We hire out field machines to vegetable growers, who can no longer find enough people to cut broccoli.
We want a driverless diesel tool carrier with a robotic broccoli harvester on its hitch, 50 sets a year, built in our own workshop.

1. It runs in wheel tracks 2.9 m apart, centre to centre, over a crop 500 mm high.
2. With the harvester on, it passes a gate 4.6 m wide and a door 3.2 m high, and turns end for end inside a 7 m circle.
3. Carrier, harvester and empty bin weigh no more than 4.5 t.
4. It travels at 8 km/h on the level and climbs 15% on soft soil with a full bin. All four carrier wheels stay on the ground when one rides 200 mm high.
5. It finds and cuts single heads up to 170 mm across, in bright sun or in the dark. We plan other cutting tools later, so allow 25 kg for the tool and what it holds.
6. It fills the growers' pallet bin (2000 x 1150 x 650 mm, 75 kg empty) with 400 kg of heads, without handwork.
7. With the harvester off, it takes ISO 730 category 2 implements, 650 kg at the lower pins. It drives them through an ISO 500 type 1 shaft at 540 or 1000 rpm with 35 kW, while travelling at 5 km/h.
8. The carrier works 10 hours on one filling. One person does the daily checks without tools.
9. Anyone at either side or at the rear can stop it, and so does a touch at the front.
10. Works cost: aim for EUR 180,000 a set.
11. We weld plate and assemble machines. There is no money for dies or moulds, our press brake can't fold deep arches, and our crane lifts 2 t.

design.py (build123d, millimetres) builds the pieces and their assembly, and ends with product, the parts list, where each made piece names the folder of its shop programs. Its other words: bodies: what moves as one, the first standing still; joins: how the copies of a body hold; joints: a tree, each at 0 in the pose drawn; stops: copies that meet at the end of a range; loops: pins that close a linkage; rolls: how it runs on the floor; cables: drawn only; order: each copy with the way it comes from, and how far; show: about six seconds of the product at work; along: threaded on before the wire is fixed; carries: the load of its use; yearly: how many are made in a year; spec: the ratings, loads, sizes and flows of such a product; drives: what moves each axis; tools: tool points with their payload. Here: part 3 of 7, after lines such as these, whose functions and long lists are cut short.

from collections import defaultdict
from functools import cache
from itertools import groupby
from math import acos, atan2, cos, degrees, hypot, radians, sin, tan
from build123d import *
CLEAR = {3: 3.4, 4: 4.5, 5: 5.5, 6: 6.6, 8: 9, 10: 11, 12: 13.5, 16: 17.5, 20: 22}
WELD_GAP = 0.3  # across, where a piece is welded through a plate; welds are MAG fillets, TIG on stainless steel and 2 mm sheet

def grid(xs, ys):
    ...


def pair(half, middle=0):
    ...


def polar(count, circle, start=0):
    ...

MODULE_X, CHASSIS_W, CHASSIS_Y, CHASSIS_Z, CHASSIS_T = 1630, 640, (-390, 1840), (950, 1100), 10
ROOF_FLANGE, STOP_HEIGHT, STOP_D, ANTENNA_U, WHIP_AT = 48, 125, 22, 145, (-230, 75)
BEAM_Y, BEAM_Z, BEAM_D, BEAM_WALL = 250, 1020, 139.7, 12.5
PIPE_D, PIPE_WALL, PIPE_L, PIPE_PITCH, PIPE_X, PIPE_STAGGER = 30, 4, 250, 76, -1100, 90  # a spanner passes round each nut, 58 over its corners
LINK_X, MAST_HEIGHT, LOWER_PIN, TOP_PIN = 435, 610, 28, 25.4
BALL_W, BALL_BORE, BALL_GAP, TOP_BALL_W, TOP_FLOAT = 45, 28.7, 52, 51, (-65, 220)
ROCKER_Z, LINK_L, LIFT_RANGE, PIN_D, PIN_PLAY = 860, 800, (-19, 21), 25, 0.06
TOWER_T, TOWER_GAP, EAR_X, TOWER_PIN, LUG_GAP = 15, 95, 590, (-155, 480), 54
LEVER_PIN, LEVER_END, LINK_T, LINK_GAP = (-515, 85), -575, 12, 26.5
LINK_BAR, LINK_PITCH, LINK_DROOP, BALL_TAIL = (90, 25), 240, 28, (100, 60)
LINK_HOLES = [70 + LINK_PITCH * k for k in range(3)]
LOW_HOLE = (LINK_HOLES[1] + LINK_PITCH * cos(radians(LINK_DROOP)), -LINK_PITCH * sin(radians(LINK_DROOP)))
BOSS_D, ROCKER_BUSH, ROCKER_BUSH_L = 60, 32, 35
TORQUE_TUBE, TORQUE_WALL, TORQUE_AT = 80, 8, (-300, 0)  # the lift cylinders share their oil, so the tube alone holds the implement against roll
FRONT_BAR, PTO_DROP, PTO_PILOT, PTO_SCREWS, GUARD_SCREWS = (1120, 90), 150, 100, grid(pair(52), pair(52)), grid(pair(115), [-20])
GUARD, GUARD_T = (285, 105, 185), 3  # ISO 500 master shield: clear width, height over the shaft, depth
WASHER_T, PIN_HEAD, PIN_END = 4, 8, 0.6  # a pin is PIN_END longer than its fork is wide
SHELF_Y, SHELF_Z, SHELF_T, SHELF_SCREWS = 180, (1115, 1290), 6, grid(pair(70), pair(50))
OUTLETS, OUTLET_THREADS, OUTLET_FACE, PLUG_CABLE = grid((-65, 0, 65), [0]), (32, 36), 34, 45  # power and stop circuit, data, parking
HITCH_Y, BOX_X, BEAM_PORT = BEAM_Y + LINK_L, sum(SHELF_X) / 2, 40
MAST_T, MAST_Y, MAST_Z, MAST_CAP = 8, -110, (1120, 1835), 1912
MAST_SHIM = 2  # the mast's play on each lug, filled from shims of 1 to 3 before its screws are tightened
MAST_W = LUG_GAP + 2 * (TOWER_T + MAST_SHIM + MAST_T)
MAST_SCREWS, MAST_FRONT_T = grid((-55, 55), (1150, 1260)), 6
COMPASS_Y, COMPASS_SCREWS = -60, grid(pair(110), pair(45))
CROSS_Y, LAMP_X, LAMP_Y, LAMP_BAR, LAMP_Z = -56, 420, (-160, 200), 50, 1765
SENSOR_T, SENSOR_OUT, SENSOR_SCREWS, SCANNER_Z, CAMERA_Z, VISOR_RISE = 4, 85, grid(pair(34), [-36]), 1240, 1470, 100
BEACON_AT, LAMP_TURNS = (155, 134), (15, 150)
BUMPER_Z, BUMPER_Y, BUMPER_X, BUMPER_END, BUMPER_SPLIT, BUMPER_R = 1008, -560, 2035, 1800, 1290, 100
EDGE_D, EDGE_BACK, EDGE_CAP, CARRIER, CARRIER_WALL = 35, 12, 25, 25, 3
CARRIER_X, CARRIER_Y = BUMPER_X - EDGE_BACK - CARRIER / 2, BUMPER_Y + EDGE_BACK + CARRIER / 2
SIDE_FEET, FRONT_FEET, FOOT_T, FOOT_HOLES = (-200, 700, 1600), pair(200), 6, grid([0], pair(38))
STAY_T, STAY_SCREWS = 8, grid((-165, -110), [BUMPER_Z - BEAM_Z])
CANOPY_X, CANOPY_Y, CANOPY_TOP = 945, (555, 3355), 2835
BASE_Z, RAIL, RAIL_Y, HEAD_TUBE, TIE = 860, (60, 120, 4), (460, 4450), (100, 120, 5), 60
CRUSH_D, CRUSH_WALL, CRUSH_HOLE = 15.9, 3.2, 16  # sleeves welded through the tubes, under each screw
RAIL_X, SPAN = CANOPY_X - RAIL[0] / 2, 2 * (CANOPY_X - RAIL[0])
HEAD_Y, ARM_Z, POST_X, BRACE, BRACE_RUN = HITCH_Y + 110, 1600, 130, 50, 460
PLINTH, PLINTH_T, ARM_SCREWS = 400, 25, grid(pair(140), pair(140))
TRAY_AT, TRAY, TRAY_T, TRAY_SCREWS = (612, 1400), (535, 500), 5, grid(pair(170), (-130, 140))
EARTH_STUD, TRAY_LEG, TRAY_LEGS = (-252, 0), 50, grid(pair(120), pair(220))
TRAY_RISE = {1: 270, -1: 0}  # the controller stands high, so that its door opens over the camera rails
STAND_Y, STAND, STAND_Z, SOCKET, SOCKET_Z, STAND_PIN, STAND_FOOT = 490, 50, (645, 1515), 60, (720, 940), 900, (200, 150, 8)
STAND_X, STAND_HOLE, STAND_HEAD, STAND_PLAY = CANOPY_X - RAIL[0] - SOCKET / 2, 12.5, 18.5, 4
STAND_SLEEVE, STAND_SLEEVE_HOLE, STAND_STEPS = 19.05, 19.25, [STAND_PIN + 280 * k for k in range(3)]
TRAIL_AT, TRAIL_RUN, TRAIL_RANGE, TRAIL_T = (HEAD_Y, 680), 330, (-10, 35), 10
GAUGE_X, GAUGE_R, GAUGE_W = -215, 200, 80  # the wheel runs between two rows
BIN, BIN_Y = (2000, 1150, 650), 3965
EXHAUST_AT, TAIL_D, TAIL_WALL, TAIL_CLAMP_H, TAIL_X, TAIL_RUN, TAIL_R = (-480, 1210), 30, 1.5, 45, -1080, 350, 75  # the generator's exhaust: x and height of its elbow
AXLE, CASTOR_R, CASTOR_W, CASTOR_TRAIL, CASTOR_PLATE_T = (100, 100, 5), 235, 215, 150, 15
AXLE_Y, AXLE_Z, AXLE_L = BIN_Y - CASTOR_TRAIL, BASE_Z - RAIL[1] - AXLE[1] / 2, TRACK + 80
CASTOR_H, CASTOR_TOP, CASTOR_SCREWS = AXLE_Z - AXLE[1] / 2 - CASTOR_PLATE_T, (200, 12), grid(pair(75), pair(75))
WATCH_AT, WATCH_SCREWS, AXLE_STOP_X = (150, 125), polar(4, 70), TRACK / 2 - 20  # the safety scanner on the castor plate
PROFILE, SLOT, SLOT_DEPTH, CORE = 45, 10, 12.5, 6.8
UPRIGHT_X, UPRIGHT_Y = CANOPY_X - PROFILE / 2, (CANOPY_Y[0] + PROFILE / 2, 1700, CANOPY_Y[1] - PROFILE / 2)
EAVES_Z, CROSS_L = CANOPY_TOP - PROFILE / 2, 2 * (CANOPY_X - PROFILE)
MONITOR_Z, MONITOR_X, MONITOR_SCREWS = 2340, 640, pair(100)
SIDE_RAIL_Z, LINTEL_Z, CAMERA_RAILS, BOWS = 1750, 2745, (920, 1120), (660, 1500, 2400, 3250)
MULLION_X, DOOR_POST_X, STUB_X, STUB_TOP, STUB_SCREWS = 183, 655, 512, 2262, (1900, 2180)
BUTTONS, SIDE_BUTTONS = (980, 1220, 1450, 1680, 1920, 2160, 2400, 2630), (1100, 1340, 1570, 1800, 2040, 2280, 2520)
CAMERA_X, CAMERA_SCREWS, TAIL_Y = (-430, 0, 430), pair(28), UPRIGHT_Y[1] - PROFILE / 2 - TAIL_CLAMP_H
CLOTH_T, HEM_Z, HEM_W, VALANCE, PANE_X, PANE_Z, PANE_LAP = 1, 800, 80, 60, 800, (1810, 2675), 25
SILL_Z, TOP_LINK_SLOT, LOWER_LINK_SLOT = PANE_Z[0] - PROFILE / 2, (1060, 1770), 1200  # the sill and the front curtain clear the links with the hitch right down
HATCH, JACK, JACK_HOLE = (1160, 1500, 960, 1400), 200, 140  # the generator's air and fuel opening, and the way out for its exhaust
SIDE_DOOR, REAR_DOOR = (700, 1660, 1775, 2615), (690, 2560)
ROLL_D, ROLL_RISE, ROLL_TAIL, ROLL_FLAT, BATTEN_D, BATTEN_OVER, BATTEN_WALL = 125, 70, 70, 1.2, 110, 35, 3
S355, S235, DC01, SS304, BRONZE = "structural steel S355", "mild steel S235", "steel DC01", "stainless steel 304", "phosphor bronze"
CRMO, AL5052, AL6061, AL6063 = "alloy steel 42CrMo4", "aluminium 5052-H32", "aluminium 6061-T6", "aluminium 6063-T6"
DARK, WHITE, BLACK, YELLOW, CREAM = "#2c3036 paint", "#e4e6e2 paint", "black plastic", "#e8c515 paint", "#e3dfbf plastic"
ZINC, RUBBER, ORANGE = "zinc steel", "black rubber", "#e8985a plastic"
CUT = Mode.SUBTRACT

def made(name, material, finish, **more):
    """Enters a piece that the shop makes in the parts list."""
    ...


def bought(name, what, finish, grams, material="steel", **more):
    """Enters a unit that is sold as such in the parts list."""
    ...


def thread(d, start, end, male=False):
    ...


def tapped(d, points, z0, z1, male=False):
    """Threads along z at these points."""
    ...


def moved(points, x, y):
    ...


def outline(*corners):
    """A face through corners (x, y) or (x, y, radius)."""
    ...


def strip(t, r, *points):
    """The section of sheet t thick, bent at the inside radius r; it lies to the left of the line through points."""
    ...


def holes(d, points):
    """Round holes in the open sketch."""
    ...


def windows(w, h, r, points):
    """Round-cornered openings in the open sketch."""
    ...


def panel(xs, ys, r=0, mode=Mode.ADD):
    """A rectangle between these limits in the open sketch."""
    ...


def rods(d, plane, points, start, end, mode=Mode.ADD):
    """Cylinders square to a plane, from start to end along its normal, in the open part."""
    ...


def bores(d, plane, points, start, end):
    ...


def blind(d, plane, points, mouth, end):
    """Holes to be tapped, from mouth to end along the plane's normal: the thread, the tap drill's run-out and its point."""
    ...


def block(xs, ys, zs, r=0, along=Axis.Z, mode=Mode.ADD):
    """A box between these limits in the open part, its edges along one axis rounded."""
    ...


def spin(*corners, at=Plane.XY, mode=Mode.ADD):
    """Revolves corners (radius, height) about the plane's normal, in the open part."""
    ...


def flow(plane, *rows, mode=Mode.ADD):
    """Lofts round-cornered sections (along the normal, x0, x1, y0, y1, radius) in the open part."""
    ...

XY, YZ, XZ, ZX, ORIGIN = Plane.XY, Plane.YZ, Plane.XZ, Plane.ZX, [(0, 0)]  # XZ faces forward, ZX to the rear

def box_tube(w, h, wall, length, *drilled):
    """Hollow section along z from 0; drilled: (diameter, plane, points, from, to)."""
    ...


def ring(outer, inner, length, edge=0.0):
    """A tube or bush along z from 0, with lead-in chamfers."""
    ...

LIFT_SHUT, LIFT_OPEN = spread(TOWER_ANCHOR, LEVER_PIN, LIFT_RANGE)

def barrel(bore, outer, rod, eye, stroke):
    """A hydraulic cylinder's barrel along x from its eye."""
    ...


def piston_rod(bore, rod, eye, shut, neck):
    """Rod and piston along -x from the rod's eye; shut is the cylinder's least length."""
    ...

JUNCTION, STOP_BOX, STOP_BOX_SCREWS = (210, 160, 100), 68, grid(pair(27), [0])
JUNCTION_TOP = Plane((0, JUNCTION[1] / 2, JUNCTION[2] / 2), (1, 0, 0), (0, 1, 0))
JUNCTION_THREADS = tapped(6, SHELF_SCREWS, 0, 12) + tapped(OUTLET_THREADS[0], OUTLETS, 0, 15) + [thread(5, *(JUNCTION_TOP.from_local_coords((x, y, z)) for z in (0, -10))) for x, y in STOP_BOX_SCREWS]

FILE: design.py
@bought("Junction box", "sealed junction box 210 x 160 x 100 with CAN input and output module and five-port gigabit Ethernet switch, 12 V", DARK, 2200, threads=JUNCTION_THREADS)
def make_junction_box():
    with BuildPart() as part:
        block(pair(JUNCTION[0] / 2), pair(JUNCTION[1] / 2), (0, JUNCTION[2]), 6)
        rods(8, XY, grid((-80, -60, -40, 40, 60, 80), [0]), JUNCTION[2], JUNCTION[2] + 2)
        bores(5, JUNCTION_TOP, STOP_BOX_SCREWS, -10, 0)
        bores(6, XY, SHELF_SCREWS, 0, 12)
        bores(OUTLET_THREADS[0], XY, OUTLETS, 0, 15)
    return part.part


@bought("Implement socket", "keyed circular socket M36, twelve poles, IP67, with mounting thread M32", "steel", 120, "brass",
        threads=tapped(OUTLET_THREADS[0], ORIGIN, 0, -12, True) + tapped(OUTLET_THREADS[1], ORIGIN, OUTLET_FACE, OUTLET_FACE - 14, True))
def make_implement_socket():
    with BuildPart() as part:
        with BuildSketch(XY.offset(SHELF_T + 3)):
            RegularPolygon(20.5, 6, major_radius=False)
        extrude(amount=8)
        rods(OUTLET_THREADS[0], XY, ORIGIN, -12, 0)
        rods(OUTLET_THREADS[0] + 8, XY, ORIGIN, 0, SHELF_T + 3)
        rods(OUTLET_THREADS[1], XY, ORIGIN, 0, OUTLET_FACE)
        bores(28, XY, ORIGIN, OUTLET_FACE - 14, OUTLET_FACE)
    return part.part


def plug(length):
    """A circular plug with its coupling ring, from the socket's face."""
    r = OUTLET_THREADS[1] / 2
    with BuildPart() as part:
        spin((0, -12), (13.9, -12), (13.9, 0), (r, 0), (r, -12), (r + 5, -12), (r + 5, 10, 2), (r, 10), (r, length - 8), (r - 3, length), (0, length))
    return part.part


@bought("Link plug", "keyed circular plug M36, twelve poles, IP67, with cable clamp", "steel", 150, "brass", threads=tapped(OUTLET_THREADS[1], ORIGIN, 0, -12))
def make_link_plug():
    return plug(PLUG_CABLE)


@bought("Bridging plug", "keyed circular plug M36, IP67, wired to close both stop channels and the pin that reports no implement", "#c8221c plastic", 90, "PA6", threads=tapped(OUTLET_THREADS[1], ORIGIN, 0, -12))
def make_bridging_plug():
    return plug(28)


@bought("Stop box", "yellow one-hole button enclosure with base gasket, IP67", "#f0cf1a plastic", 120, "PC", threads=tapped(22, ORIGIN, STOP_BOX, STOP_BOX - 22))
def make_stop_box():
    with BuildPart() as part:
        block(pair(STOP_BOX / 2), pair(STOP_BOX / 2), (0, STOP_BOX), 8)
        block(pair(19), pair(STOP_BOX / 2 - 3), (4, STOP_BOX - 22), 5, mode=CUT)
        bores(CLEAR[5], XY, STOP_BOX_SCREWS, 0, 4)
        bores(9.5, XY, STOP_BOX_SCREWS, 4, STOP_BOX)
        bores(STOP_D, XY, ORIGIN, 0, STOP_BOX)
    return part.part


@bought("Hitch valve", "hydraulic load-holding valve block with 80 bar port relief and two half-inch implement couplers, 40 L/min", ZINC, 5200, threads=tapped(6, SHELF_SCREWS, 0, 12))
def make_hitch_valve():
    with BuildPart() as part:
        block(pair(85), pair(62), (0, 60), 4)
        rods(32, XZ, grid(pair(50), [32]), -150, 0)
        rods(38, XZ, grid(pair(50), [32]), -130, -90)
        rods(30, XY, grid((-50, 0, 50), [0]), 60, 85)
        bores(6, XY, SHELF_SCREWS, 0, 12)
    return part.part


@made("Link plate", S355, DARK)
def make_link_plate():
    (x, y), end = LOW_HOLE, LINK_HOLES[2] + 55
    with BuildPart() as part:
        with BuildSketch():
            add(outline((LEVER_END, -5), (TORQUE_AT[0], -68, 150), (0, -62, 300), (LINK_HOLES[1] - 60, -58, 200), (x + 35, y - 75, 50), (end, -25, 150), (end, 48, 40), (0, 62, 300), (-200, 52, 150),
                        (-480, 128, 60), (LEVER_END, 128, 25)))
            holes(BOSS_D + WELD_GAP, ORIGIN)
            holes(PIN_D, [LEVER_PIN, *grid(LINK_HOLES[1:], [0]), LOW_HOLE])
            windows(TORQUE_TUBE + WELD_GAP, TORQUE_TUBE + WELD_GAP, 2 * TORQUE_WALL, [TORQUE_AT])
        extrude(amount=LINK_T / 2, both=True)
    return part.part


@made("Lower link", S355, DARK)
def make_lower_link():
    half, start, end, tail = LINK_BAR[0] / 2, LINK_HOLES[0] - 35, LINK_L - BALL_TAIL[0], BALL_TAIL[1] / 2 + 5
    with BuildPart() as part:
        with BuildSketch():
            add(outline((start, -half, 30), (LINK_HOLES[2] + 30, -half, 200), (end, -tail), (end, tail), (LINK_HOLES[2] + 30, half, 200), (start, half, 30)))
            holes(PIN_D, grid(LINK_HOLES, [0]))
        extrude(amount=LINK_BAR[1] / 2, both=True)
    return part.part


BOSS_L = TOWER_GAP - 2


@made("Rocker boss", S355, DARK)
def make_rocker_boss():
    with BuildPart() as part:
        add(ring(BOSS_D, ROCKER_BUSH, BOSS_L, 1))
        bores(6, YZ, [(0, BOSS_L / 2)], 0, BOSS_D)
    return part.part


@made("Rocker bush", BRONZE, "bronze")
def make_rocker_bush():
    return ring(ROCKER_BUSH + 0.08, PIN_D + 0.15, ROCKER_BUSH_L, 0.5)  # the bore closes by 0.08 as it is pressed in


@made("Ear spacer", S355, DARK)
def make_ear_spacer():
    return ring(BOSS_D, PIN_D + 0.5, EAR_X - LINK_X - TOWER_GAP / 2 - 1.5 * TOWER_T - PIN_END, 1)


TORQUE_L = 2 * (LINK_X + LINK_GAP / 2 + LINK_T + 8)


@made("Torque tube", S355, DARK)
def make_torque_tube():
    return box_tube(TORQUE_TUBE, TORQUE_TUBE, TORQUE_WALL, TORQUE_L)


@made("Front bar", S355, DARK)
def make_front_bar():
    with BuildPart() as part:
        with BuildSketch():
            RectangleRounded(*FRONT_BAR, 12)
            windows(54, 44, 8, grid(pair(FRONT_BAR[0] / 2 - 47), [0]))
            windows(190, 42, 8, grid(pair(120), [0]))
            holes(18, grid((-330, -260, 260, 330), [0]))
        extrude(amount=LINK_T / 2, both=True)
    return part.part


@bought("Ball end", "weld-on lower link ball end, category 2", DARK, 1800)
def make_ball_end():
    with BuildPart() as part:
        with BuildSketch():
            Circle(42)
            panel((-BALL_TAIL[0], 0), pair(BALL_TAIL[1] / 2))
        extrude(amount=LINK_BAR[1] / 2, both=True)
        spin((0, -BALL_W / 2), (19, -BALL_W / 2), (28, -10), (28, 10), (19, BALL_W / 2), (0, BALL_W / 2))
        bores(BALL_BORE, XY, ORIGIN, -BALL_W, BALL_W)
    return part.part


TOP_LINK = "telescopic top link, category 2, floating from 735 to 1020 long, with a collar that locks it at any length for mounted implements"
TOP_HEAD, TOP_GLAND = (250, 330), 660  # along the link from its front eye


def link_eye(x):
    """A top link's ball end, in the open part."""
    rods(70, XY, [(x, 0)], -16, 16)
    rods(40, XY, [(x, 0)], -TOP_BALL_W / 2, TOP_BALL_W / 2)
    bores(TOP_PIN + 0.3, XY, [(x, 0)], -TOP_BALL_W, TOP_BALL_W)


@bought("Top link", TOP_LINK, DARK, 5200)
def make_top_link():
    floor, shoulder = TOP_HEAD[0] + TOP_FLOAT[0], TOP_HEAD[1] + TOP_FLOAT[1]
    with BuildPart() as part:
        spin((0, 25), (15, 25), (15, 140), (24, 140), (24, 160), (25, 165), (25, TOP_GLAND - 30), (30, TOP_GLAND - 30), (30, TOP_GLAND), (15.05, TOP_GLAND), (15.05, shoulder),
             (19.05, shoulder), (19.05, floor), (0, floor), at=YZ)
        link_eye(0)
    return part.part


@bought("Top link rod", TOP_LINK, ZINC, 3700)
def make_top_link_rod():
    with BuildPart() as part:
        spin((0, TOP_HEAD[0]), (19, TOP_HEAD[0]), (19, TOP_HEAD[1]), (15, TOP_HEAD[1]), (15, LINK_L - 25), (0, LINK_L - 25), at=YZ)
        link_eye(LINK_L)
    return part.part


LIFT_CYLINDER, LIFT_BARREL = "hydraulic cylinder 63/35, stroke 330, 210 bar, with stroke sensor", 73
LIFT_PORTS, LIFT_PORT_H = grid((70, 370), [0]), 39


@bought("Lift barrel", LIFT_CYLINDER, DARK, 4550)
def make_lift_barrel():
    with BuildPart() as part:
        add(barrel(63, LIFT_BARREL, 35, BOSS_L, LIFT_OPEN - LIFT_SHUT))
        rods(22, XZ, LIFT_PORTS, LIFT_BARREL / 2 - 3, LIFT_PORT_H)
    return part.part


@bought("Lift pipe", LIFT_CYLINDER, "chrome", 150)
def make_lift_pipe():
    (start, _), (end, _) = LIFT_PORTS
    with BuildPart() as part:  # leads the oil along the barrel to the rod's side
        with BuildLine():
            FilletPolyline((start, -LIFT_PORT_H), (start, -58), (end, -58), (end, -LIFT_PORT_H), radius=12)
        with BuildSketch(XZ.offset(LIFT_PORT_H)):
            with Locations((start, 0)):
                Circle(6)
        sweep()
        rods(20, XZ, LIFT_PORTS, LIFT_PORT_H, LIFT_PORT_H + 6)
    return part.part


@bought("Lift rod", LIFT_CYLINDER, "chrome", 3950)
def make_lift_rod():
    return piston_rod(63, 35, LINK_GAP - 1, LIFT_SHUT, 78)

def pin(d, grip):
    """A headed pin whose tapped end takes a washer and a screw."""
    r, end = d / 2, grip + PIN_END
    with BuildPart() as part:
        spin((0, -PIN_HEAD), (18, -PIN_HEAD), (19, 1 - PIN_HEAD), (19, 0), (r, 0), (r, end - 1), (r - 1, end), (0, end))
        blind(10, XY, ORIGIN, end, end - 19)
    return part.part


GRIPS = {"Rocker pin": EAR_X - LINK_X + TOWER_GAP / 2 + 1.5 * TOWER_T, "Tower pin": TOWER_GAP + 2 * TOWER_T, "Lever pin": LINK_GAP + 2 * LINK_T, "Top pin": LUG_GAP + 2 * TOWER_T,
         "Lower pin": BALL_GAP + 2 * TOWER_T, "Trail pin": GAUGE_W + 2 * TRAIL_T + 1}


@made("Rocker pin", CRMO, ZINC)
def make_rocker_pin():
    return pin(PIN_D - PIN_PLAY, GRIPS["Rocker pin"])


@made("Tower pin", CRMO, ZINC)
def make_tower_pin():
    return pin(PIN_D - PIN_PLAY, GRIPS["Tower pin"])


@made("Lever pin", CRMO, ZINC)
def make_lever_pin():
    return pin(PIN_D - PIN_PLAY, GRIPS["Lever pin"])


@made("Top pin", CRMO, ZINC)
def make_top_pin():
    return pin(TOP_PIN, GRIPS["Top pin"])


@made("Lower pin", CRMO, ZINC)
def make_lower_pin():
    return pin(LOWER_PIN, GRIPS["Lower pin"])


PTO_TOP = PTO_DROP + TORQUE_AT[1] - TORQUE_TUBE / 2


@made("PTO plate", S355, DARK)
def make_pto_plate():
    with BuildPart() as part:
        with BuildSketch():
            add(outline((-150, PTO_TOP), (-150, -90, 30), (150, -90, 30), (150, PTO_TOP)))
            holes(PTO_PILOT + 0.5, ORIGIN)
            holes(12, PTO_SCREWS)
            holes(8, GUARD_SCREWS)
        extrude(amount=LINK_T / 2, both=True)
    return part.part


PTO_DRIVE = "hydraulic PTO motor with two-speed gearbox, 40 kW, 540 and 1000 rpm, with speed sensor"


@bought("PTO motor", PTO_DRIVE, "#1c1d20 paint", 17000, "cast iron")
def make_pto_motor():
    with BuildPart() as part:
        block(pair(70), pair(70), (0, 16), 14)
        spin((0, -LINK_T), (PTO_PILOT / 2, -LINK_T), (PTO_PILOT / 2, 0), (56, 0), (56, 110, 10), (48, 115), (48, 200), (56, 205), (56, 245, 8), (0, 245))
        spin((0, -LINK_T), (22.55, -LINK_T), (22.55, 29.9), (35, 29.9), (35, 60.1), (0, 60.1), mode=CUT)
        bores(CLEAR[12], XY, PTO_SCREWS, 0, 16)
    return part.part


@bought("PTO elbows", PTO_DRIVE, "chrome", 1500)
def make_pto_elbows():
    with BuildPart() as part:
        for x in pair(30):
            block(pair(28, x), pair(36), (245, 263), 14)
            rods(13, XY, grid(pair(15, x), pair(26)), 263, 272)
            with BuildLine(YZ.offset(x)):
                FilletPolyline((0, 260), (0, 305), (78, 305), (78, 215), radius=32)
            with BuildSketch(XY.offset(260)):
                with Locations((x, 0)):
                    Circle(PIPE_D / 2)
            sweep()
        block(pair(4), pair(10), (245, 255))
    return part.part


@bought("PTO shaft", PTO_DRIVE, "steel", 2500)
def make_pto_shaft():
    end, root, tip = -115, 14.45, 17.42
    with BuildPart() as part:  # ISO 500 type 1 stub: 34.85 across, six splines 8.6 wide and 76 long, locking groove 38 from the end
        spin((0, end), (tip - 3, end), (tip, end + 5), (tip, end + 80), (22.5, end + 80), (22.5, 30), (34, 30), (34, 60), (0, 60))
        with BuildSketch(XY.offset(end)):
            Circle(tip + 1)
            Circle(root, mode=CUT)
            with PolarLocations(tip, 6):
                Rectangle(10, 8.6, mode=CUT)
        extrude(amount=76, mode=CUT)
        with Locations((0, 0, end + 38)):
            Torus(14.7 + 6.8, 6.8, mode=CUT)
    return part.part


@made("PTO guard", S235, DARK)
def make_pto_guard():
    side, top, foot = GUARD[0] / 2 + GUARD_T, GUARD[1] + GUARD_T, GUARD_SCREWS[-1][0] - 15
    with BuildPart() as part:
        with BuildSketch():
            add(strip(GUARD_T, GUARD_T, (side, -55), (side, top), (-side, top), (-side, -55)))
        extrude(amount=GUARD[2] - 2 * GUARD_T)
        for hand in (1, -1):
            with BuildSketch(XZ.offset(55)):
                add(strip(GUARD_T, GUARD_T, (foot, -2 * GUARD_T), (side, -2 * GUARD_T), (side, 1)))
                if hand < 0:
                    mirror(about=YZ, mode=Mode.REPLACE)
            extrude(amount=-70)
        bores(CLEAR[8], XY, GUARD_SCREWS, -2 * GUARD_T, 0)
    return part.part


# ---------------------------------------------------------------- Mast

@made("Mast side", S235, DARK)
def make_mast_side():
    low, high = MAST_Z
    with BuildPart() as part:
        with BuildSketch():
            add(outline((MAST_Y, low), (85, low, 15), (85, 1300, 30), (20, 1420, 60), (20, 1720, 60), (70, 1800, 40), (70, MAST_CAP), (MAST_Y + 25, MAST_CAP), (MAST_Y + 25, high, 8), (MAST_Y, high)))
            holes(CLEAR[12], MAST_SCREWS)
            windows(60, 170, 20, [(-45, 1500)])
            windows(70, 56, 15, [(0, 1862)])
        extrude(amount=MAST_T / 2, both=True)
    return part.part


@made("Mast shim", SS304, "stainless steel")
def make_mast_shim():
    (front, low), (back, high) = MAST_SCREWS[0], MAST_SCREWS[-1]
    with BuildPart() as part:
        with BuildSketch():
            panel((front - 22, back + 22), (low - 22, high + 22), 10)
            holes(CLEAR[12], MAST_SCREWS)
        extrude(amount=MAST_SHIM / 2, both=True)
    return part.part


SENSOR_SEATS = [(z, 1) for z in (SCANNER_Z, CAMERA_Z)] + [(z + VISOR_RISE, -1) for z in (SCANNER_Z, CAMERA_Z)]  # height, shelf or visor


@made("Mast front", S235, DARK)
def make_mast_front():
    with BuildPart() as part:
        with BuildSketch():
            panel(pair(MAST_W / 2), MAST_Z)
            for window in ((1255, 1325), (1485, 1555), (1635, 1685), (1705, 1815)):
                panel(pair(20), window, 5, CUT)
            holes(6, [(x, z + way * drop) for z, way in SENSOR_SEATS for x, drop in SENSOR_SCREWS])
        extrude(amount=MAST_FRONT_T / 2, both=True)
    return part.part


@made("Mast top", S235, DARK)
def make_mast_top():
    with BuildPart() as part:
        with BuildSketch():
            panel(pair(180), (-80, 156), 25)
            holes(CLEAR[8], COMPASS_SCREWS)
            holes(44, ORIGIN)
            holes(CLEAR[10], [BEACON_AT])
        extrude(amount=MAST_FRONT_T / 2, both=True)
    return part.part


@made("Mast arm", S235, DARK)
def make_mast_arm():
    root, end, half = MAST_W / 2, LAMP_X - LAMP_BAR / 2, LAMP_BAR / 2
    with BuildPart() as part:
        with BuildSketch():
            add(outline((root, half + 5), (root, -150), (root + 35, -150, 10), (root + 105, -half - 5, 20), (end, -half + 6), (end, half - 6)))
        extrude(amount=MAST_T / 2, both=True)
    return part.part


LAMP_OVER = 40


@made("Lamp bar", S235, DARK)
def make_lamp_bar():
    run = LAMP_Y[1] - LAMP_Y[0]
    return box_tube(LAMP_BAR, LAMP_BAR, 3, run + 2 * LAMP_OVER, (CLEAR[10], XZ, grid([0], (LAMP_OVER, LAMP_OVER + run)), -LAMP_BAR, LAMP_BAR))


@made("Sensor shelf", S235, DARK)
def make_sensor_shelf():
    with BuildPart() as part:
        with BuildSketch(YZ):
            add(strip(SENSOR_T, SENSOR_T, (0, -50), (0, 0), (-SENSOR_OUT - 55, 0)))
        extrude(amount=MAST_W / 2, both=True)
        fillet(part.edges().filter_by(Axis.Z).group_by(Axis.Y)[0], 40)
        bores(CLEAR[6], XZ, SENSOR_SCREWS, 0, SENSOR_T)
        bores(CLEAR[6], XY, [(0, -SENSOR_OUT)], -SENSOR_T, 0)
    return part.part


@bought("Scanner", "3D laser scanner, 16 channels, 12 V 8 W, Ethernet, IP67", "#9aa3ad paint", 830, "aluminium", threads=tapped(6, ORIGIN, 0, 10))
def make_scanner():
    with BuildPart() as part:
        spin((3, 0), (51.5, 0), (51.5, 19), (49.5, 19), (49.5, 57), (51.5, 57), (51.5, 72, 4), (0, 72), (0, 10), (3, 10))
    return part.part


@bought("Camera", "Ethernet camera 12 V 4 W, IP67", BLACK, 450, "aluminium", threads=tapped(6, ORIGIN, 0, 10))
def make_camera():
    with BuildPart() as part:
        block(pair(34), pair(36), (0, 62), 8, Axis.Y)
        rods(46, XZ, [(0, 32)], 36, 66)
        bores(36, XZ, [(0, 32)], 62, 66)
        bores(6, XY, ORIGIN, 0, 10)
    return part.part


COMPASS = "dual-antenna RTK satellite compass 686 x 220, 12 V 7 W, IP69"


@bought("Compass base", COMPASS, "#303236 plastic", 1700, "ASA", threads=tapped(8, COMPASS_SCREWS, 0, 16))
def make_compass_base():
    with BuildPart() as part:
        flow(XY, (0, -135, 135, -66, 66, 40), (18, -150, 150, -72, 72, 46), (28, -290, 290, -98, 98, 90), (38, -343, 343, -110, 110, 105))
        bores(8, XY, COMPASS_SCREWS, 0, 16)
    return part.part


@bought("Compass radome", COMPASS, "white plastic", 2000, "ASA")
def make_compass_radome():
    with BuildPart() as part:
        flow(XY, (38, -343, 343, -110, 110, 105), (58, -336, 336, -104, 104, 99), (76, -310, 310, -88, 88, 84), (87, -230, 230, -58, 58, 55), (92, -110, 110, -24, 24, 22))
    return part.part


@bought("Work lamp", "LED work lamp 12 V 48 W with bracket and M10 stud, IP69K", "#4a4d52 paint", 700, "aluminium", threads=tapped(10, ORIGIN, 0, -LAMP_BAR - 14, male=True))
def make_work_lamp():
    with BuildPart() as part:
        rods(10, XY, ORIGIN, -LAMP_BAR - 14, 0)
        block(pair(22), pair(16), (0, 24), 4)
        with Locations(Pos(0, 0, 70) * Rot(14, 0, 0)):
            Box(112, 50, 112)
        fillet([edge for edge in part.edges() if abs(edge.length - 50) < 0.01], 10)
        face = Plane(Pos(0, 0, 70) * Rot(104, 0, 0))
        bores(19, face, grid((-36, -12, 12, 36), (-36, -12, 12, 36)), 21, 25)
    return part.part


@bought("Signal tower", "LED signal tower 12 V 5 W with buzzer and M10 stud, IP65", "#2a2226 plastic", 300, "PC", threads=tapped(10, ORIGIN, 0, -MAST_FRONT_T - 12, male=True))
def make_signal_tower():
    with BuildPart() as part:
        spin((0, -MAST_FRONT_T - 12), (5, -MAST_FRONT_T - 12), (5, 0), (18, 0), (18, 8), (10, 10), (10, 98), (21, 101), (21, 150, 5), (0, 150))
    return part.part


# ---------------------------------------------------------------- Bumper

WRAP_FROM = BUMPER_SPLIT + 8
CENTRE_L = 2 * BUMPER_SPLIT - 10


def wrap(section, short=0):
    """Sweeps a section, drawn about the carrier's middle with x to the rear, along the front and side of a module."""
    with BuildPart() as part:
        with BuildLine():
            FilletPolyline((WRAP_FROM + short - CARRIER_X, 0), (0, 0), (0, BUMPER_END - short - CARRIER_Y), radius=BUMPER_R)
        sweep(YZ.offset(WRAP_FROM + short - CARRIER_X) * section)
    return part.part


def carrier_section():
    with BuildSketch() as sketch:
        RectangleRounded(CARRIER, CARRIER, 2 * CARRIER_WALL)
        RectangleRounded(CARRIER - 2 * CARRIER_WALL, CARRIER - 2 * CARRIER_WALL, CARRIER_WALL, mode=CUT)
    return sketch.face()


def edge_section(hollow=True):
    """The hollow sensing edge, flat where it is bonded to the carrier."""
    with BuildSketch() as sketch:
        with Locations((-CARRIER / 2 - EDGE_BACK, 0)):
            Circle(EDGE_D / 2)
            if hollow:
                Circle(9, mode=CUT)
        Rectangle(CARRIER, 2 * EDGE_D, mode=CUT)
    return sketch.face()


@made("Wrap carrier", S355, DARK)
def make_wrap_carrier():
    return wrap(carrier_section())


@made("Centre carrier", S355, DARK)
def make_centre_carrier():
    return box_tube(CARRIER, CARRIER, CARRIER_WALL, CENTRE_L)


@bought("Wrap edge", "pressure-sensitive safety edge 35, 3 m, 8k2 end resistor", ORANGE, 2100, "rubber EPDM")
def make_wrap_edge():
    return wrap(edge_section(), EDGE_CAP)


@bought("Centre edge", "pressure-sensitive safety edge 35, 2.6 m, 8k2 end resistor", ORANGE, 1800, "rubber EPDM")
def make_centre_edge():
    section = edge_section()
    with BuildPart() as part:
        extrude(YZ * section, CENTRE_L / 2 - EDGE_CAP, both=True)
    return part.part


@bought("Edge cap", "end cap for safety edge 35", RUBBER, 25, "rubber EPDM")
def make_edge_cap():
    section = edge_section(False)
    with BuildPart() as part:
        extrude(YZ * section, EDGE_CAP / 2, both=True)
    return part.part


@made("Front stub", S355, DARK)
def make_front_stub():
    return box_tube(CARRIER - 5, CARRIER - 5, CARRIER_WALL, CHASSIS_Y[0] - FOOT_T - CARRIER_Y - CARRIER / 2)


@made("Side stub", S355, DARK)
def make_side_stub():
    return box_tube(CARRIER - 5, CARRIER - 5, CARRIER_WALL, CARRIER_X - CARRIER / 2 - MODULE_X - CHASSIS_W / 2 - FOOT_T)


@made("Bumper foot", S235, DARK)
def make_bumper_foot():
    with BuildPart() as part:
        with BuildSketch():
            RectangleRounded(40, 2 * FOOT_HOLES[-1][1] + 28, 8)
            holes(CLEAR[8], FOOT_HOLES)
            holes(8.5, ORIGIN)  # drains the stub
        extrude(amount=FOOT_T / 2, both=True)
    return part.part


@made("Bumper stay", S355, DARK)
def make_bumper_stay():
    tip, (root, z) = CARRIER_Y + CARRIER / 2 - BEAM_Y, STAY_SCREWS[-1]
    with BuildPart() as part:
        with BuildSketch():
            add(outline((tip, z - 8), (root + 22, z - 28, 10), (root + 22, z + 28, 10), (tip, z + 8)))
            holes(CLEAR[12], STAY_SCREWS)
        extrude(amount=STAY_T / 2, both=True)
    return part.part


# ---------------------------------------------------------------- Harvester base; tubes are drawn along z from one end

POST_H = ARM_Z - HEAD_TUBE[1] / 2 - BASE_Z


@made("Base rail", S355, DARK)
def make_base_rail():
    spots = grid([UPRIGHT_X - RAIL_X], [y - RAIL_Y[0] for y in UPRIGHT_Y])
    return box_tube(*RAIL, RAIL_Y[1] - RAIL_Y[0], (CRUSH_HOLE, XZ, spots, -RAIL[1], RAIL[1]))


@made("Head tube", S355, DARK)
def make_head_tube():
    return box_tube(*HEAD_TUBE, SPAN)


@made("Tie tube", S355, DARK)
def make_tie_tube():
    return box_tube(TIE, TIE, 3, SPAN, (CRUSH_HOLE, XZ, grid([TIE / 2 - PROFILE / 2], pair(DOOR_POST_X, SPAN / 2)), -TIE, TIE))


@made("Rail sleeve", S235, DARK)
def make_rail_sleeve():
    return ring(CRUSH_D, CRUSH_D - 2 * CRUSH_WALL, RAIL[1])


@made("Tie sleeve", S235, DARK)
def make_tie_sleeve():
    return ring(CRUSH_D, CRUSH_D - 2 * CRUSH_WALL, TIE)


@made("Centre post", S355, DARK)
def make_centre_post():
    return box_tube(HEAD_TUBE[0], HEAD_TUBE[0], HEAD_TUBE[2], POST_H)


@made("Outer post", S355, DARK)
def make_outer_post():
    return box_tube(*RAIL, POST_H + HEAD_TUBE[1])


BRACE_L = BRACE_RUN * 2 ** 0.5


@made("Brace", S355, DARK)
def make_brace():
    tube = box_tube(BRACE, BRACE, 3, BRACE_L + 2 * BRACE)
    with BuildPart() as part:
        with Locations((0, 0, -BRACE)):
            add(tube)
        split(bisect_by=Plane((0, 0, 0), z_dir=(-1, 0, 1)))
        split(bisect_by=Plane((0, 0, BRACE_L), z_dir=(-1, 0, -1)))
    return part.part


@made("Arm plinth", S355, DARK)
def make_arm_plinth():
    with BuildPart() as part:
        with BuildSketch():
            RectangleRounded(PLINTH, PLINTH, 25)
            holes(16, ARM_SCREWS)
        extrude(amount=PLINTH_T / 2, both=True)
    return part.part


HEAD_FRONT = HEAD_Y - HEAD_TUBE[0] / 2 - HITCH_Y  # from the hitch pins


@made("Lower lug", S355, DARK)
def make_lower_lug():
    with BuildPart() as part:
        with BuildSketch():
            add(outline((-42, 42, 36), (-42, -35, 36), (HEAD_FRONT - 15, -108, 10), (HEAD_FRONT, -108), (HEAD_FRONT, 0), (HEAD_FRONT + 35, 0), (HEAD_FRONT + 35, 14), (HEAD_FRONT - 10, 42, 20)))
            holes(LOWER_PIN + 0.3, ORIGIN)
        extrude(amount=TOWER_T / 2, both=True)
    return part.part


@made("Top lug", S355, DARK)
def make_top_lug():
    under = ARM_Z - HEAD_TUBE[1] / 2 - ROCKER_Z - MAST_HEIGHT
    with BuildPart() as part:
        with BuildSketch():
            add(outline((-42, -42, 36), (35, -42, 36), (HEAD_FRONT + 85, under - 15), (HEAD_FRONT + 85, under), (HEAD_FRONT, under), (HEAD_FRONT, under + 108), (HEAD_FRONT - 15, under + 108), (-42, 30, 36)))
            holes(TOP_PIN + 0.3, ORIGIN)
        extrude(amount=TOWER_T / 2, both=True)
    return part.part


@made("Tray", S235, DARK)
def make_tray():
    with BuildPart() as part:
        with BuildSketch():
            RectangleRounded(*TRAY, 12)
            holes(CLEAR[8], [*TRAY_SCREWS, EARTH_STUD])
            windows(240, 200, 30, ORIGIN)
        extrude(amount=TRAY_T / 2, both=True)
    return part.part


@made("Tray leg", S355, DARK)
def make_tray_leg():
    return box_tube(TRAY_LEG, TRAY_LEG, 3, TRAY_RISE[1])


@made("Stand socket", S355, DARK)
def make_stand_socket():
    """The screw's head passes the front wall, and draws the leg against the rear one."""
    spot = [(0, STAND_PIN - SOCKET_Z[0])]
    return box_tube(SOCKET, SOCKET, (SOCKET - STAND - STAND_PLAY) / 2, SOCKET_Z[1] - SOCKET_Z[0], (STAND_HOLE, XZ, spot, -SOCKET, 0), (STAND_HEAD, XZ, spot, 0, SOCKET))


@made("Stand", S355, DARK)
def make_stand():
    return box_tube(STAND, STAND, 4, STAND_Z[1] - STAND_Z[0], (STAND_SLEEVE_HOLE, XZ, grid([0], [z - STAND_Z[0] for z in STAND_STEPS]), -STAND, STAND))


@made("Stand sleeve", S235, DARK)
def make_stand_sleeve():
    return ring(STAND_SLEEVE, STAND_SLEEVE - 2 * CRUSH_WALL, STAND)


@made("Stand foot", S355, DARK)
def make_stand_foot():
    with BuildPart() as part:
        with BuildSketch():
            RectangleRounded(*STAND_FOOT[:2], 12)
            holes(14, ORIGIN)
        extrude(amount=STAND_FOOT[2] / 2, both=True)
    return part.part


@made("Axle", S355, DARK)
def make_axle():
    return box_tube(*AXLE, AXLE_L, (5, XZ, [(0, AXLE_L / 2 + k * AXLE_STOP_X + x) for k in (1, -1) for x, _ in STOP_BOX_SCREWS], -AXLE[1], 0))


@made("Castor plate", S355, DARK)
def make_castor_plate():
    side, (x, y) = CASTOR_TOP[0] / 2 + 5, WATCH_AT
    with BuildPart() as part:
        with BuildSketch():
            add(outline((-side, -side, 15), (side, -side, 15), (x + 60, y - 60, 40), (x + 60, y + 60, 55), (x - 60, y + 60, 40), (-side, side, 15)))
            holes(CLEAR[12], CASTOR_SCREWS)
            holes(CLEAR[5], moved(WATCH_SCREWS, x, y))
        extrude(amount=CASTOR_PLATE_T / 2, both=True)
    return part.part


# A castor hangs from z = 0 and trails toward +y; its wheel is drawn about z
CASTOR = "swivel castor for implements, 800 kg at 10 km/h, with taper roller bearings and ribbed 12-ply tyre 18.5 x 8.5-8"
CASTOR_NECK, FORK_X, FORK_T, CASTOR_AXLE = 80, 125, 12, 30


@bought("Castor head", CASTOR, DARK, 8000)
def make_castor_head():
    with BuildPart() as part:
        block(pair(CASTOR_TOP[0] / 2), pair(CASTOR_TOP[0] / 2), (-CASTOR_TOP[1], 0), 15)
        spin((0, -1), (60, -1), (60, -CASTOR_NECK), (25.05, -CASTOR_NECK), (25.05, -30), (35, -30), (35, -14), (0, -14))
        bores(CLEAR[12], XY, CASTOR_SCREWS, -CASTOR_TOP[1], 0)
    return part.part


@bought("Castor fork", CASTOR, DARK, 17000)
def make_castor_fork():
    top, hub = -CASTOR_NECK - 0.1, CASTOR_R - CASTOR_H
    with BuildPart() as part:
        with BuildSketch(YZ.offset(FORK_X), YZ.offset(-FORK_X - FORK_T)):
            add(outline((-70, top), (90, top), (CASTOR_TRAIL + 55, hub - 40, 35), (CASTOR_TRAIL - 20, hub - 40, 35), (-70, top - 50)))
        extrude(amount=FORK_T)
        block(pair(FORK_X), (-70, 90), (top - 15, top))
        spin((0, top), (25, top), (25, -29.9), (34, -29.9), (34, -15), (0, -15))
        rods(CASTOR_AXLE, YZ, [(CASTOR_TRAIL, hub)], -FORK_X - 25, FORK_X + 25)
    return part.part


@bought("Castor rim", CASTOR, "#a9adb0 paint", 3500)
def make_castor_rim():
    bore, end, bead = CASTOR_AXLE / 2 + 0.05, FORK_X - 0.1, 88
    with BuildPart() as part:
        half = [(bore, end), (30, end), (30, 4), (92, 4), (98, bead + 4), (116, bead + 4), (116, bead), (102, bead)]
        spin(*half, *[(r, -z) for r, z in half[::-1]])
    return part.part


@bought("Castor tyre", CASTOR, "#2b2a28 rubber", 5500, "rubber NR")
def make_castor_tyre():
    side, bead = CASTOR_W / 2, 88
    with BuildPart() as part:
        spin((102, -bead), (118, -bead), (165, -side - 2, 60), (CASTOR_R, -side + 6, 40), (CASTOR_R, side - 6, 40), (165, side + 2, 60), (118, bead), (102, bead))
        spin((102, 10 - bead), (165, 9 - side, 40), (CASTOR_R - 16, 16 - side, 30), (CASTOR_R - 16, side - 16, 30), (165, side - 9, 40), (102, bead - 10), mode=CUT)
        for z in (-48, -16, 16, 48):
            spin((CASTOR_R - 6, z - 3), (CASTOR_R, z - 4), (CASTOR_R, z + 4), (CASTOR_R - 6, z + 3), mode=CUT)
    return part.part


@bought("Safety scanner", "outdoor safety laser scanner, 275 degrees, protective field 4 m, PL d, 24 V 8 W, IP67", "#f0cf1a paint", 1100, "aluminium", threads=tapped(5, WATCH_SCREWS, 0, 12))
def make_safety_scanner():
    with BuildPart() as part:
        block(pair(50), pair(50), (0, 42), 14)
        spin((0, 42), (34, 42), (43, 78), (45, 78), (45, 85, 3), (0, 85))
        bores(5, XY, WATCH_SCREWS, 0, 12)
    return part.part


TRAIL_DROP = TRAIL_AT[1] - GAUGE_R
TRAIL_L, TRAIL_SLOPE = hypot(TRAIL_RUN, TRAIL_DROP), degrees(atan2(TRAIL_DROP, TRAIL_RUN))
TRAIL_W, TRAIL_STOP_D, TRAIL_STOP_R = 50, 16, 80
TRAIL_STOPS = [tuple(Vector(TRAIL_STOP_R, side * (TRAIL_W + TRAIL_STOP_D) / 2).rotate(Axis.Z, a - TRAIL_SLOPE))[:2] for side, a in zip((-1, 1), TRAIL_RANGE)]


@made("Trail lug", S355, DARK)
def make_trail_lug():
    top = BASE_Z - HEAD_TUBE[1] - TRAIL_AT[1]
    with BuildPart() as part:
        with BuildSketch():
            add(outline((-40, top), (-40, -112, 25), (60, -112, 40), (118, -25, 25), (105, 30, 15), (40, top - 12), (40, top)))
            holes(PIN_D, ORIGIN)
            holes(TRAIL_STOP_D + WELD_GAP, TRAIL_STOPS)
        extrude(amount=TRAIL_T / 2, both=True)
    return part.part


@made("Trail stop", S235, DARK)
def make_trail_stop():
    with BuildPart() as part:
        rods(TRAIL_STOP_D, XY, ORIGIN, 0, GRIPS["Trail pin"] + 10)
    return part.part


GAUGE_SCREWS = polar(3, 44)


@made("Trail arm", S355, DARK)
def make_trail_arm():
    with BuildPart() as part:
        with BuildSketch():
            panel((0, TRAIL_L), pair(TRAIL_W / 2))
            with Locations((0, 0), (TRAIL_L, 0)):
                Circle(36)
            holes(40 + WELD_GAP, ORIGIN)
            holes(CLEAR[6], moved(GAUGE_SCREWS, TRAIL_L, 0))
            holes(18, [(TRAIL_L, 0)])
        extrude(amount=TRAIL_T / 2, both=True)
    return part.part


@made("Trail boss", S355, DARK)
def make_trail_boss():
    return ring(40, PIN_D + 0.04, GAUGE_W, 0.5)


@made("Trail pin", CRMO, ZINC)
def make_trail_pin():
    return pin(PIN_D - PIN_PLAY, GRIPS["Trail pin"])


GAUGE = "ground encoder wheel 400 x 80 with sealed bearings and 1024-pulse encoder hub, 24 V"
GAUGE_HUB = GAUGE_W / 2 + 20


@bought("Encoder hub", GAUGE, "aluminium", 1200, "aluminium", threads=tapped(6, GAUGE_SCREWS, 0, 12))
def make_encoder_hub():
    with BuildPart() as part:
        spin((0, 0), (33, 0), (33, GAUGE_HUB - 25.1), (12.5, GAUGE_HUB - 25.1), (12.5, GAUGE_HUB + 25.1), (20, GAUGE_HUB + 25.1), (20, GAUGE_HUB + 32), (0, GAUGE_HUB + 32))
        bores(6, XY, GAUGE_SCREWS, 0, 12)
    return part.part


@bought("Encoder wheel", GAUGE, "#4a4642 rubber", 4200, "rubber NR")
def make_encoder_wheel():
    side = GAUGE_W / 2
    with BuildPart() as part:
        spin((12.55, -25), (35, -25), (40, -8), (125, -8), (130, -side), (GAUGE_R, -side, 28), (GAUGE_R, side, 28), (130, side), (125, 8), (40, 8), (35, 25), (12.55, 25))
    return part.part


GENERATOR = "petrol generator set 230 V 3.5 kW with 16 A breaker, 30 mA residual-current device and band clamp on its exhaust outlet"


@bought("Generator", GENERATOR, "#a3161c paint", 36000, "aluminium", threads=tapped(8, TRAY_SCREWS, 0, 16))
def make_generator():
    with BuildPart() as part:
        for y in (TRAY_SCREWS[0][1], TRAY_SCREWS[1][1]):
            block(pair(230), pair(20, y), (0, 22), 6)
        block((-215, 30), (-130, 140), (20, 250), 30, Axis.Y)
        spin((0, 130), (110, 130), (110, 165, 15), (80, 170), (76, 190), (0, 190), at=ZX.shift_origin((-92, 0, 136)))
        rods(190, YZ, [(0, 125)], 20, 225)
        block((40, 190), pair(110), (180, 300), 15)
        bores(8, XY, TRAY_SCREWS, 0, 16)
    return part.part


@bought("Generator tank", GENERATOR, "#e2ddd2 paint", 2000)
def make_generator_tank():
    with BuildPart() as part:
        flow(XY, (250, -205, 20, -105, 135, 30), (310, -222, 32, -120, 155, 36), (365, -215, 25, -112, 148, 40), (385, -190, 0, -90, 125, 45))
        rods(66, XY, [(-95, 20)], 380, 410)
    return part.part


@bought("Generator silencer", GENERATOR, "#1c1d20 paint", 3000)
def make_generator_silencer():
    with BuildPart() as part:
        block((45, 215), (-115, -5), (300, 400), 20)
        block((45, 215), (5, 135), (300, 385), 30)
        block((60, 180), pair(20), (300, 330))
        x, y, z = EXHAUST_AT[0] + TRAY_AT[0], TAIL_Y - TRAY_AT[1], EXHAUST_AT[1] - BASE_Z - TRAY_T
        rods(TAIL_D + 8, ZX, [(z, x)], 130, y + 22)  # outlet elbow with band clamp
        rods(TAIL_D + 6, YZ, [(y, z)], x - 50, x)
        rods(TAIL_D + 12, YZ, [(y, z)], x - 46, x - 30)
        bores(TAIL_D, YZ, [(y, z)], x - 50, x - 20)
        bores(TAIL_D - 4, YZ, [(y, z)], x - 20, x + 8)
    return part.part


TAIL_REACH = EXHAUST_AT[0] - 20 - TAIL_X


@made("Generator pipe", SS304, "stainless steel")
def make_generator_pipe():
    with BuildPart() as part:  # out through the curtain, and back past the right module
        with BuildLine(YZ):
            FilletPolyline((0, 0), (0, TAIL_REACH), (TAIL_RUN, TAIL_REACH), radius=TAIL_R)
        with BuildSketch():
            Circle(TAIL_D / 2)
            Circle(TAIL_D / 2 - TAIL_WALL, mode=CUT)
        sweep()
    return part.part


@bought("Exhaust clamp", "stainless pipe clamp 30 with M8 boss", "stainless steel", 70, "stainless steel", threads=tapped(8, ORIGIN, 0, 20))
def make_exhaust_clamp():
    with BuildPart() as part:
        rods(18, XY, ORIGIN, 0, TAIL_CLAMP_H - TAIL_D / 2)
        rods(TAIL_D + 6, YZ, [(0, TAIL_CLAMP_H)], -10, 10)
        block(pair(10), pair(30), pair(4, TAIL_CLAMP_H), 3)
        bores(TAIL_D, YZ, [(0, TAIL_CLAMP_H)], -10, 10)
        bores(8, XY, ORIGIN, 0, 20)
    return part.part


@bought("Heat shield", "flue patch 200 x 200 of silicone-coated glass cloth", "#8c8e90 plastic", 50, "fabric")
def make_heat_shield():
    with BuildPart() as part:
        with BuildSketch():
            RectangleRounded(JACK, JACK, 15)
            holes(TAIL_D + 2, ORIGIN)
        extrude(amount=CLOTH_T / 2, both=True)
    return part.part


@bought("Arm controller", "robot controller 230 V 3 kW with six servo amplifiers, fused 24 V 20 A supply and safety inputs, IP54", "#33363b paint", 40000, threads=tapped(8, TRAY_SCREWS, 0, 16))
def make_arm_controller():
    with BuildPart() as part:
        rods(40, XY, TRAY_SCREWS, 0, 20)
        block(pair(235), (-155, 165), (20, 420), 8)
        block(pair(222), (165, 175), (32, 408), 8, Axis.Y)
        rods(60, XZ, [(150, 340)], -200, -175)
        bores(8, XY, TRAY_SCREWS, 0, 16)
    return part.part


VISION = (250, 200, STUB_TOP - SILL_Z - PROFILE / 2)
VISION_SCREWS = [z - SILL_Z - PROFILE / 2 for z in STUB_SCREWS]
DOOR_STOP = Plane((VISION[0] - 50, VISION[1], 240), (1, 0, 0), (0, 1, 0))  # seat of the stop button at the side door


@bought("Vision computer", "industrial vision computer in a sealed case, 230 V 350 W", "#c9ccd0 paint", 14000,
        threads=[thread(8, (0, 0, z), (20, 0, z)) for z in VISION_SCREWS] + [thread(5, *(DOOR_STOP.from_local_coords((x, y, z)) for z in (0, -10))) for x, y in STOP_BOX_SCREWS])
def make_vision_computer():
    with BuildPart() as part:
        block((0, VISION[0]), (-PROFILE / 2 + 2, VISION[1]), (0, VISION[2]), 6)
        bores(8, YZ, grid([0], VISION_SCREWS), 0, 20)
        bores(5, DOOR_STOP, STOP_BOX_SCREWS, -10, 0)
    return part.part


@bought("Monitor", "touch monitor 19 inch, 24 V 30 W, IP65", BLACK, 6500, "aluminium", threads=tapped(8, grid(MONITOR_SCREWS, [0]), 0, -20))
def make_monitor():
    with BuildPart() as part:
        block(pair(210), pair(30), (-360, 0), 12, Axis.Y)
        block(pair(188), (-30, -27), (-331, -29), mode=CUT)
        bores(8, XY, grid(MONITOR_SCREWS, [0]), -20, 0)
    return part.part


@bought("Crop camera", "3D and colour camera with LED lamp, 24 V 40 W, IP67", "#d9dad8 paint", 1600, "aluminium", threads=tapped(8, grid(CAMERA_SCREWS, [0]), 0, -20))
def make_crop_camera():
    with BuildPart() as part:
        block(pair(50), (-22, 110), (-130, 0), 10)
        bores(56, XY, [(0, 68)], -130, -124)
        bores(8, XY, grid(CAMERA_SCREWS, [0]), -20, 0)
    return part.part


@bought("Bin", "wooden pallet box 2000 x 1150 x 650", "pine", 75000, "pine")
def make_bin():
    (w, l, h), board = BIN, 22
    x, y = w / 2 - board, l / 2 - board
    with BuildPart() as part:
        block(pair(w / 2), pair(l / 2), (0, h))
        block(pair(x), pair(y), (board, h), mode=CUT)
        for z in (160, 322, 484):
            block(pair(w / 2), pair(l / 2), pair(3, z), mode=CUT)
        for a, b in grid((-x + 35, 0, x - 35), pair(y - 35)):
            block(pair(35, a), pair(35, b), (board, h))
        for hand in (1, -1):
            with BuildSketch(XZ.offset(y), XZ.offset(board - y)):
                add(outline((hand * (x - 70), h - 10), (hand * (x - 70), h - 120), (hand * 300, board), (hand * 165, board)))
            extrude(amount=-board)
    return part.part


@bought("Bin strap", "endless ratchet strap 50", "#c9cfd2 plastic", 900, "fabric")
def make_bin_strap():
    x, top, under = BIN[0] / 2, BIN[2], -RAIL[1]
    with BuildPart() as part:
        with BuildSketch(XZ):
            add(outline((-x - 2, top + 2), (-x - 2, 0), (-CANOPY_X - 1, under - 2), (CANOPY_X + 1, under - 2), (x + 2, 0), (x + 2, top + 2)))
            add(outline((-x, top), (-x, 0), (-CANOPY_X, under), (CANOPY_X, under), (x, 0), (x, top)), mode=CUT)
        extrude(amount=25, both=True)
    return part.part


# ---------------------------------------------------------------- Canopy frame

SEAT = PROFILE / 2 - SLOT_DEPTH  # the slots' floor, on which the frame screws bear
SCREW_IN = 22


def profile_corners():
    """Outline of the 45 x 45 profile with a T-slot in each face."""
    h, s = PROFILE / 2, SLOT / 2
    side = [(h - 2, -h), (h, 2 - h), (h, -s), (h - 4, -s), (h - 4, -s - 6), (SEAT + 4, -s - 6), (SEAT, -s - 2), (SEAT, s + 2), (SEAT + 4, s + 6), (h - 4, s + 6), (h - 4, s), (h, s)]
    return [spot for x, y in ((1, 0), (0, 1), (-1, 0), (0, -1)) for spot in [(a * x - b * y, a * y + b * x) for a, b in side]]


def profile(length, along_x=(), along_y=(), buttons=False, ends=True):
    """A length of the profile along z. Its ends are tapped M8 in the core; cross holes are opened through the lips to pass a screw's head."""
    with BuildPart() as part:
        with BuildSketch():
            add(outline(*profile_corners()))
            holes(CORE, ORIGIN)
        extrude(amount=length)
        if ends:
            bores(8, XY, ORIGIN, 0, SCREW_IN + 3)
            bores(8, XY, ORIGIN, length - SCREW_IN - 3, length)
        for plane, stations in ((YZ, along_x), (XZ, along_y)):
            if stations:
                bores(CLEAR[8], plane, grid([0], stations), -PROFILE, PROFILE)
                bores(14, plane, grid([0], stations), SEAT + 5, PROFILE)
                bores(14, plane, grid([0], stations), -PROFILE, -SEAT - 5)
        if buttons:
            bores(6, XZ, grid([0], above_base(*BUTTONS)), -SEAT, SEAT)
            bores(6, YZ, grid([0], above_base(*SIDE_BUTTONS)), -SEAT, SEAT)
    return part.part


def above_base(*heights):
    return [z - BASE_Z for z in heights]


def across(*xs):
    return [x + CROSS_L / 2 for x in xs]


UPRIGHT_L = CANOPY_TOP - PROFILE - BASE_Z


@made("Front upright", AL6063, "aluminium")
def make_front_upright():
    return profile(UPRIGHT_L, above_base(SILL_Z, LINTEL_Z), buttons=True)


@made("Middle upright", AL6063, "aluminium")
def make_middle_upright():
    return profile(UPRIGHT_L, above_base(*CAMERA_RAILS, MONITOR_Z), above_base(SIDE_RAIL_Z, EXHAUST_AT[1]))


@made("Rear upright", AL6063, "aluminium")
def make_rear_upright():
    return profile(UPRIGHT_L, above_base(LINTEL_Z), above_base(SIDE_RAIL_Z), True)

@made("Eaves rail", AL6063, "aluminium")
def make_eaves_rail():
    return profile(CANOPY_Y[1] - CANOPY_Y[0], [y - CANOPY_Y[0] for y in BOWS], [y - CANOPY_Y[0] for y in UPRIGHT_Y], ends=False)


@made("Side rail", AL6063, "aluminium")
def make_side_rail():
    return profile(UPRIGHT_Y[2] - UPRIGHT_Y[1] - PROFILE)


@made("Cross rail", AL6063, "aluminium")
def make_cross_rail():
    return profile(CROSS_L)


@made("Sill rail", AL6063, "aluminium")
def make_sill_rail():
    return profile(CROSS_L, along_y=across(*pair(MULLION_X), STUB_X))


@made("Front lintel", AL6063, "aluminium")
def make_front_lintel():
    return profile(CROSS_L, along_y=across(*pair(MULLION_X)))


@made("Rear lintel", AL6063, "aluminium")
def make_rear_lintel():
    return profile(CROSS_L, along_y=across(*pair(DOOR_POST_X)))


@made("Camera rail", AL6063, "aluminium")
def make_camera_rail():
    return profile(CROSS_L, along_y=across(*(x + side for x in CAMERA_X for side in CAMERA_SCREWS)))


@made("Monitor rail", AL6063, "aluminium")
def make_monitor_rail():
    return profile(CROSS_L, along_y=across(*(MONITOR_X + side for side in MONITOR_SCREWS)))


@made("Mullion", AL6063, "aluminium")
def make_mullion():
    return profile(LINTEL_Z - SILL_Z - PROFILE)


@made("Door post", AL6063, "aluminium")
def make_door_post():
    return profile(LINTEL_Z - PROFILE / 2 - BASE_Z)


@made("Computer post", AL6063, "aluminium")
def make_computer_post():
    return profile(VISION[2], VISION_SCREWS)


# ---------------------------------------------------------------- Canopy

BUTTON_HOLES, SIDE_BUTTON_HOLES = grid(pair(UPRIGHT_X), BUTTONS), grid(UPRIGHT_Y[::2], SIDE_BUTTONS)
RAIL_NOTCH = BASE_Z + 10


@made("Front curtain", "fabric", CREAM)
def make_front_curtain():
    half = [(CANOPY_X, CANOPY_TOP), (CANOPY_X, RAIL_NOTCH), (SPAN / 2 - 20, RAIL_NOTCH), (640, HEM_Z - 85, 200), (LINK_X + 60, HEM_Z - 85), (LINK_X + 60, LOWER_LINK_SLOT, 30), (LINK_X - 60, LOWER_LINK_SLOT, 30), (LINK_X - 60, HEM_Z - 85)]
    with BuildPart() as part:
        with BuildSketch():
            add(outline(*half, *[(-x, *rest) for x, *rest in half[::-1]]))
            panel(pair(PANE_X), PANE_Z, 20, CUT)
            panel(pair(75), TOP_LINK_SLOT, 30, CUT)
            holes(CLEAR[6], BUTTON_HOLES)
        extrude(amount=CLOTH_T / 2, both=True)
    return part.part


@made("Pane", "PET", "clear")
def make_pane():
    with BuildPart() as part:
        with BuildSketch():
            panel(pair(PANE_X + PANE_LAP), (PANE_Z[0] - PANE_LAP, PANE_Z[1] + PANE_LAP), 30)
        extrude(amount=CLOTH_T / 2, both=True)
    return part.part


@made("Rear curtain", "fabric", CREAM)
def make_rear_curtain():
    with BuildPart() as part:
        with BuildSketch():
            panel(pair(CANOPY_X), (RAIL_NOTCH, CANOPY_TOP))
            panel(pair(REAR_DOOR[0]), (0, REAR_DOOR[1]), 20, CUT)
            holes(CLEAR[6], BUTTON_HOLES)
        extrude(amount=CLOTH_T / 2, both=True)
    return part.part


def side_curtain(opening, flue=False):
    with BuildPart() as part:
        with BuildSketch():
            panel((CANOPY_Y[0] - CLOTH_T, CANOPY_Y[1] + CLOTH_T), (HEM_Z, CANOPY_TOP))
            panel(opening[:2], opening[2:], 20, CUT)
            holes(CLEAR[6], SIDE_BUTTON_HOLES)
            if flue:
                holes(JACK_HOLE, [(TAIL_Y, EXHAUST_AT[1])])
        extrude(amount=CLOTH_T / 2, both=True)
    return part.part


@made("Left curtain", "fabric", CREAM)
def make_left_curtain():
    return side_curtain(SIDE_DOOR)


@made("Right curtain", "fabric", CREAM)
def make_right_curtain():
    return side_curtain(HATCH, True)


@made("Valance", "fabric", CREAM)
def make_valance():
    with BuildPart() as part:
        with BuildSketch():
            panel(pair(CANOPY_X), (CANOPY_TOP - VALANCE, CANOPY_TOP))
        extrude(amount=CLOTH_T / 2, both=True)
    return part.part


@made("Curtain hem", "fabric", CREAM)
def make_curtain_hem():
    with BuildPart() as part:
        with BuildSketch():
            panel((CANOPY_X - HEM_W, CANOPY_X), (RAIL_NOTCH, CANOPY_TOP - VALANCE))
            holes(CLEAR[6], grid([UPRIGHT_X], BUTTONS))
        extrude(amount=CLOTH_T / 2, both=True)
    return part.part


@made("Canopy roof", "fabric", CREAM)
def make_canopy_roof():
    with BuildPart() as part:
        with BuildSketch():
            Rectangle(2 * (CANOPY_X + CLOTH_T), CANOPY_Y[1] - CANOPY_Y[0] + 2 * CLOTH_T)
        extrude(amount=CLOTH_T / 2, both=True)
    return part.part


FLAP_L, FLAP_HALVES = {"Side": SIDE_DOOR[1] - SIDE_DOOR[0] + 20, "Rear": 2 * REAR_DOOR[0] + 20}, {"Side": 6, "Rear": 10}  # let down, they hang 1190 and 1930
FLAP_RADII = {kind: [ROLL_D / 2 - (ROLL_D - BATTEN_D) / 2 * k / (halves - 1) for k in range(halves)] for kind, halves in FLAP_HALVES.items()}  # inside each half turn


def flap(kind):
    """A door flap wound in half turns on to its batten, and sewn on along the tail, which stands on the -x side."""
    radii, t = FLAP_RADII[kind], CLOTH_T
    with BuildPart() as part:
        with BuildSketch():
            panel((-radii[0] - t, -radii[0]), (0, ROLL_TAIL))
            for k, r in enumerate(radii):
                over, x = k % 2, k % 2 * (radii[0] - radii[1])
                with BuildLine():
                    for radius in (r, r + t):
                        CenterArc((x, over * ROLL_FLAT), radius, 180 - 180 * over, 180)
                    for side in (1, -1):
                        Line((x + side * r, over * ROLL_FLAT), (x + side * (r + t), over * ROLL_FLAT))
                make_face()
                if k:
                    panel(pair(t / 2, x + (r + t / 2) * (1 if over else -1)), (0, ROLL_FLAT))
        extrude(amount=FLAP_L[kind] / 2, both=True)
    return part.part


@made("Side flap", "fabric", CREAM)
def make_side_flap():
    return flap("Side")


@made("Rear flap", "fabric", CREAM)
def make_rear_flap():
    return flap("Rear")
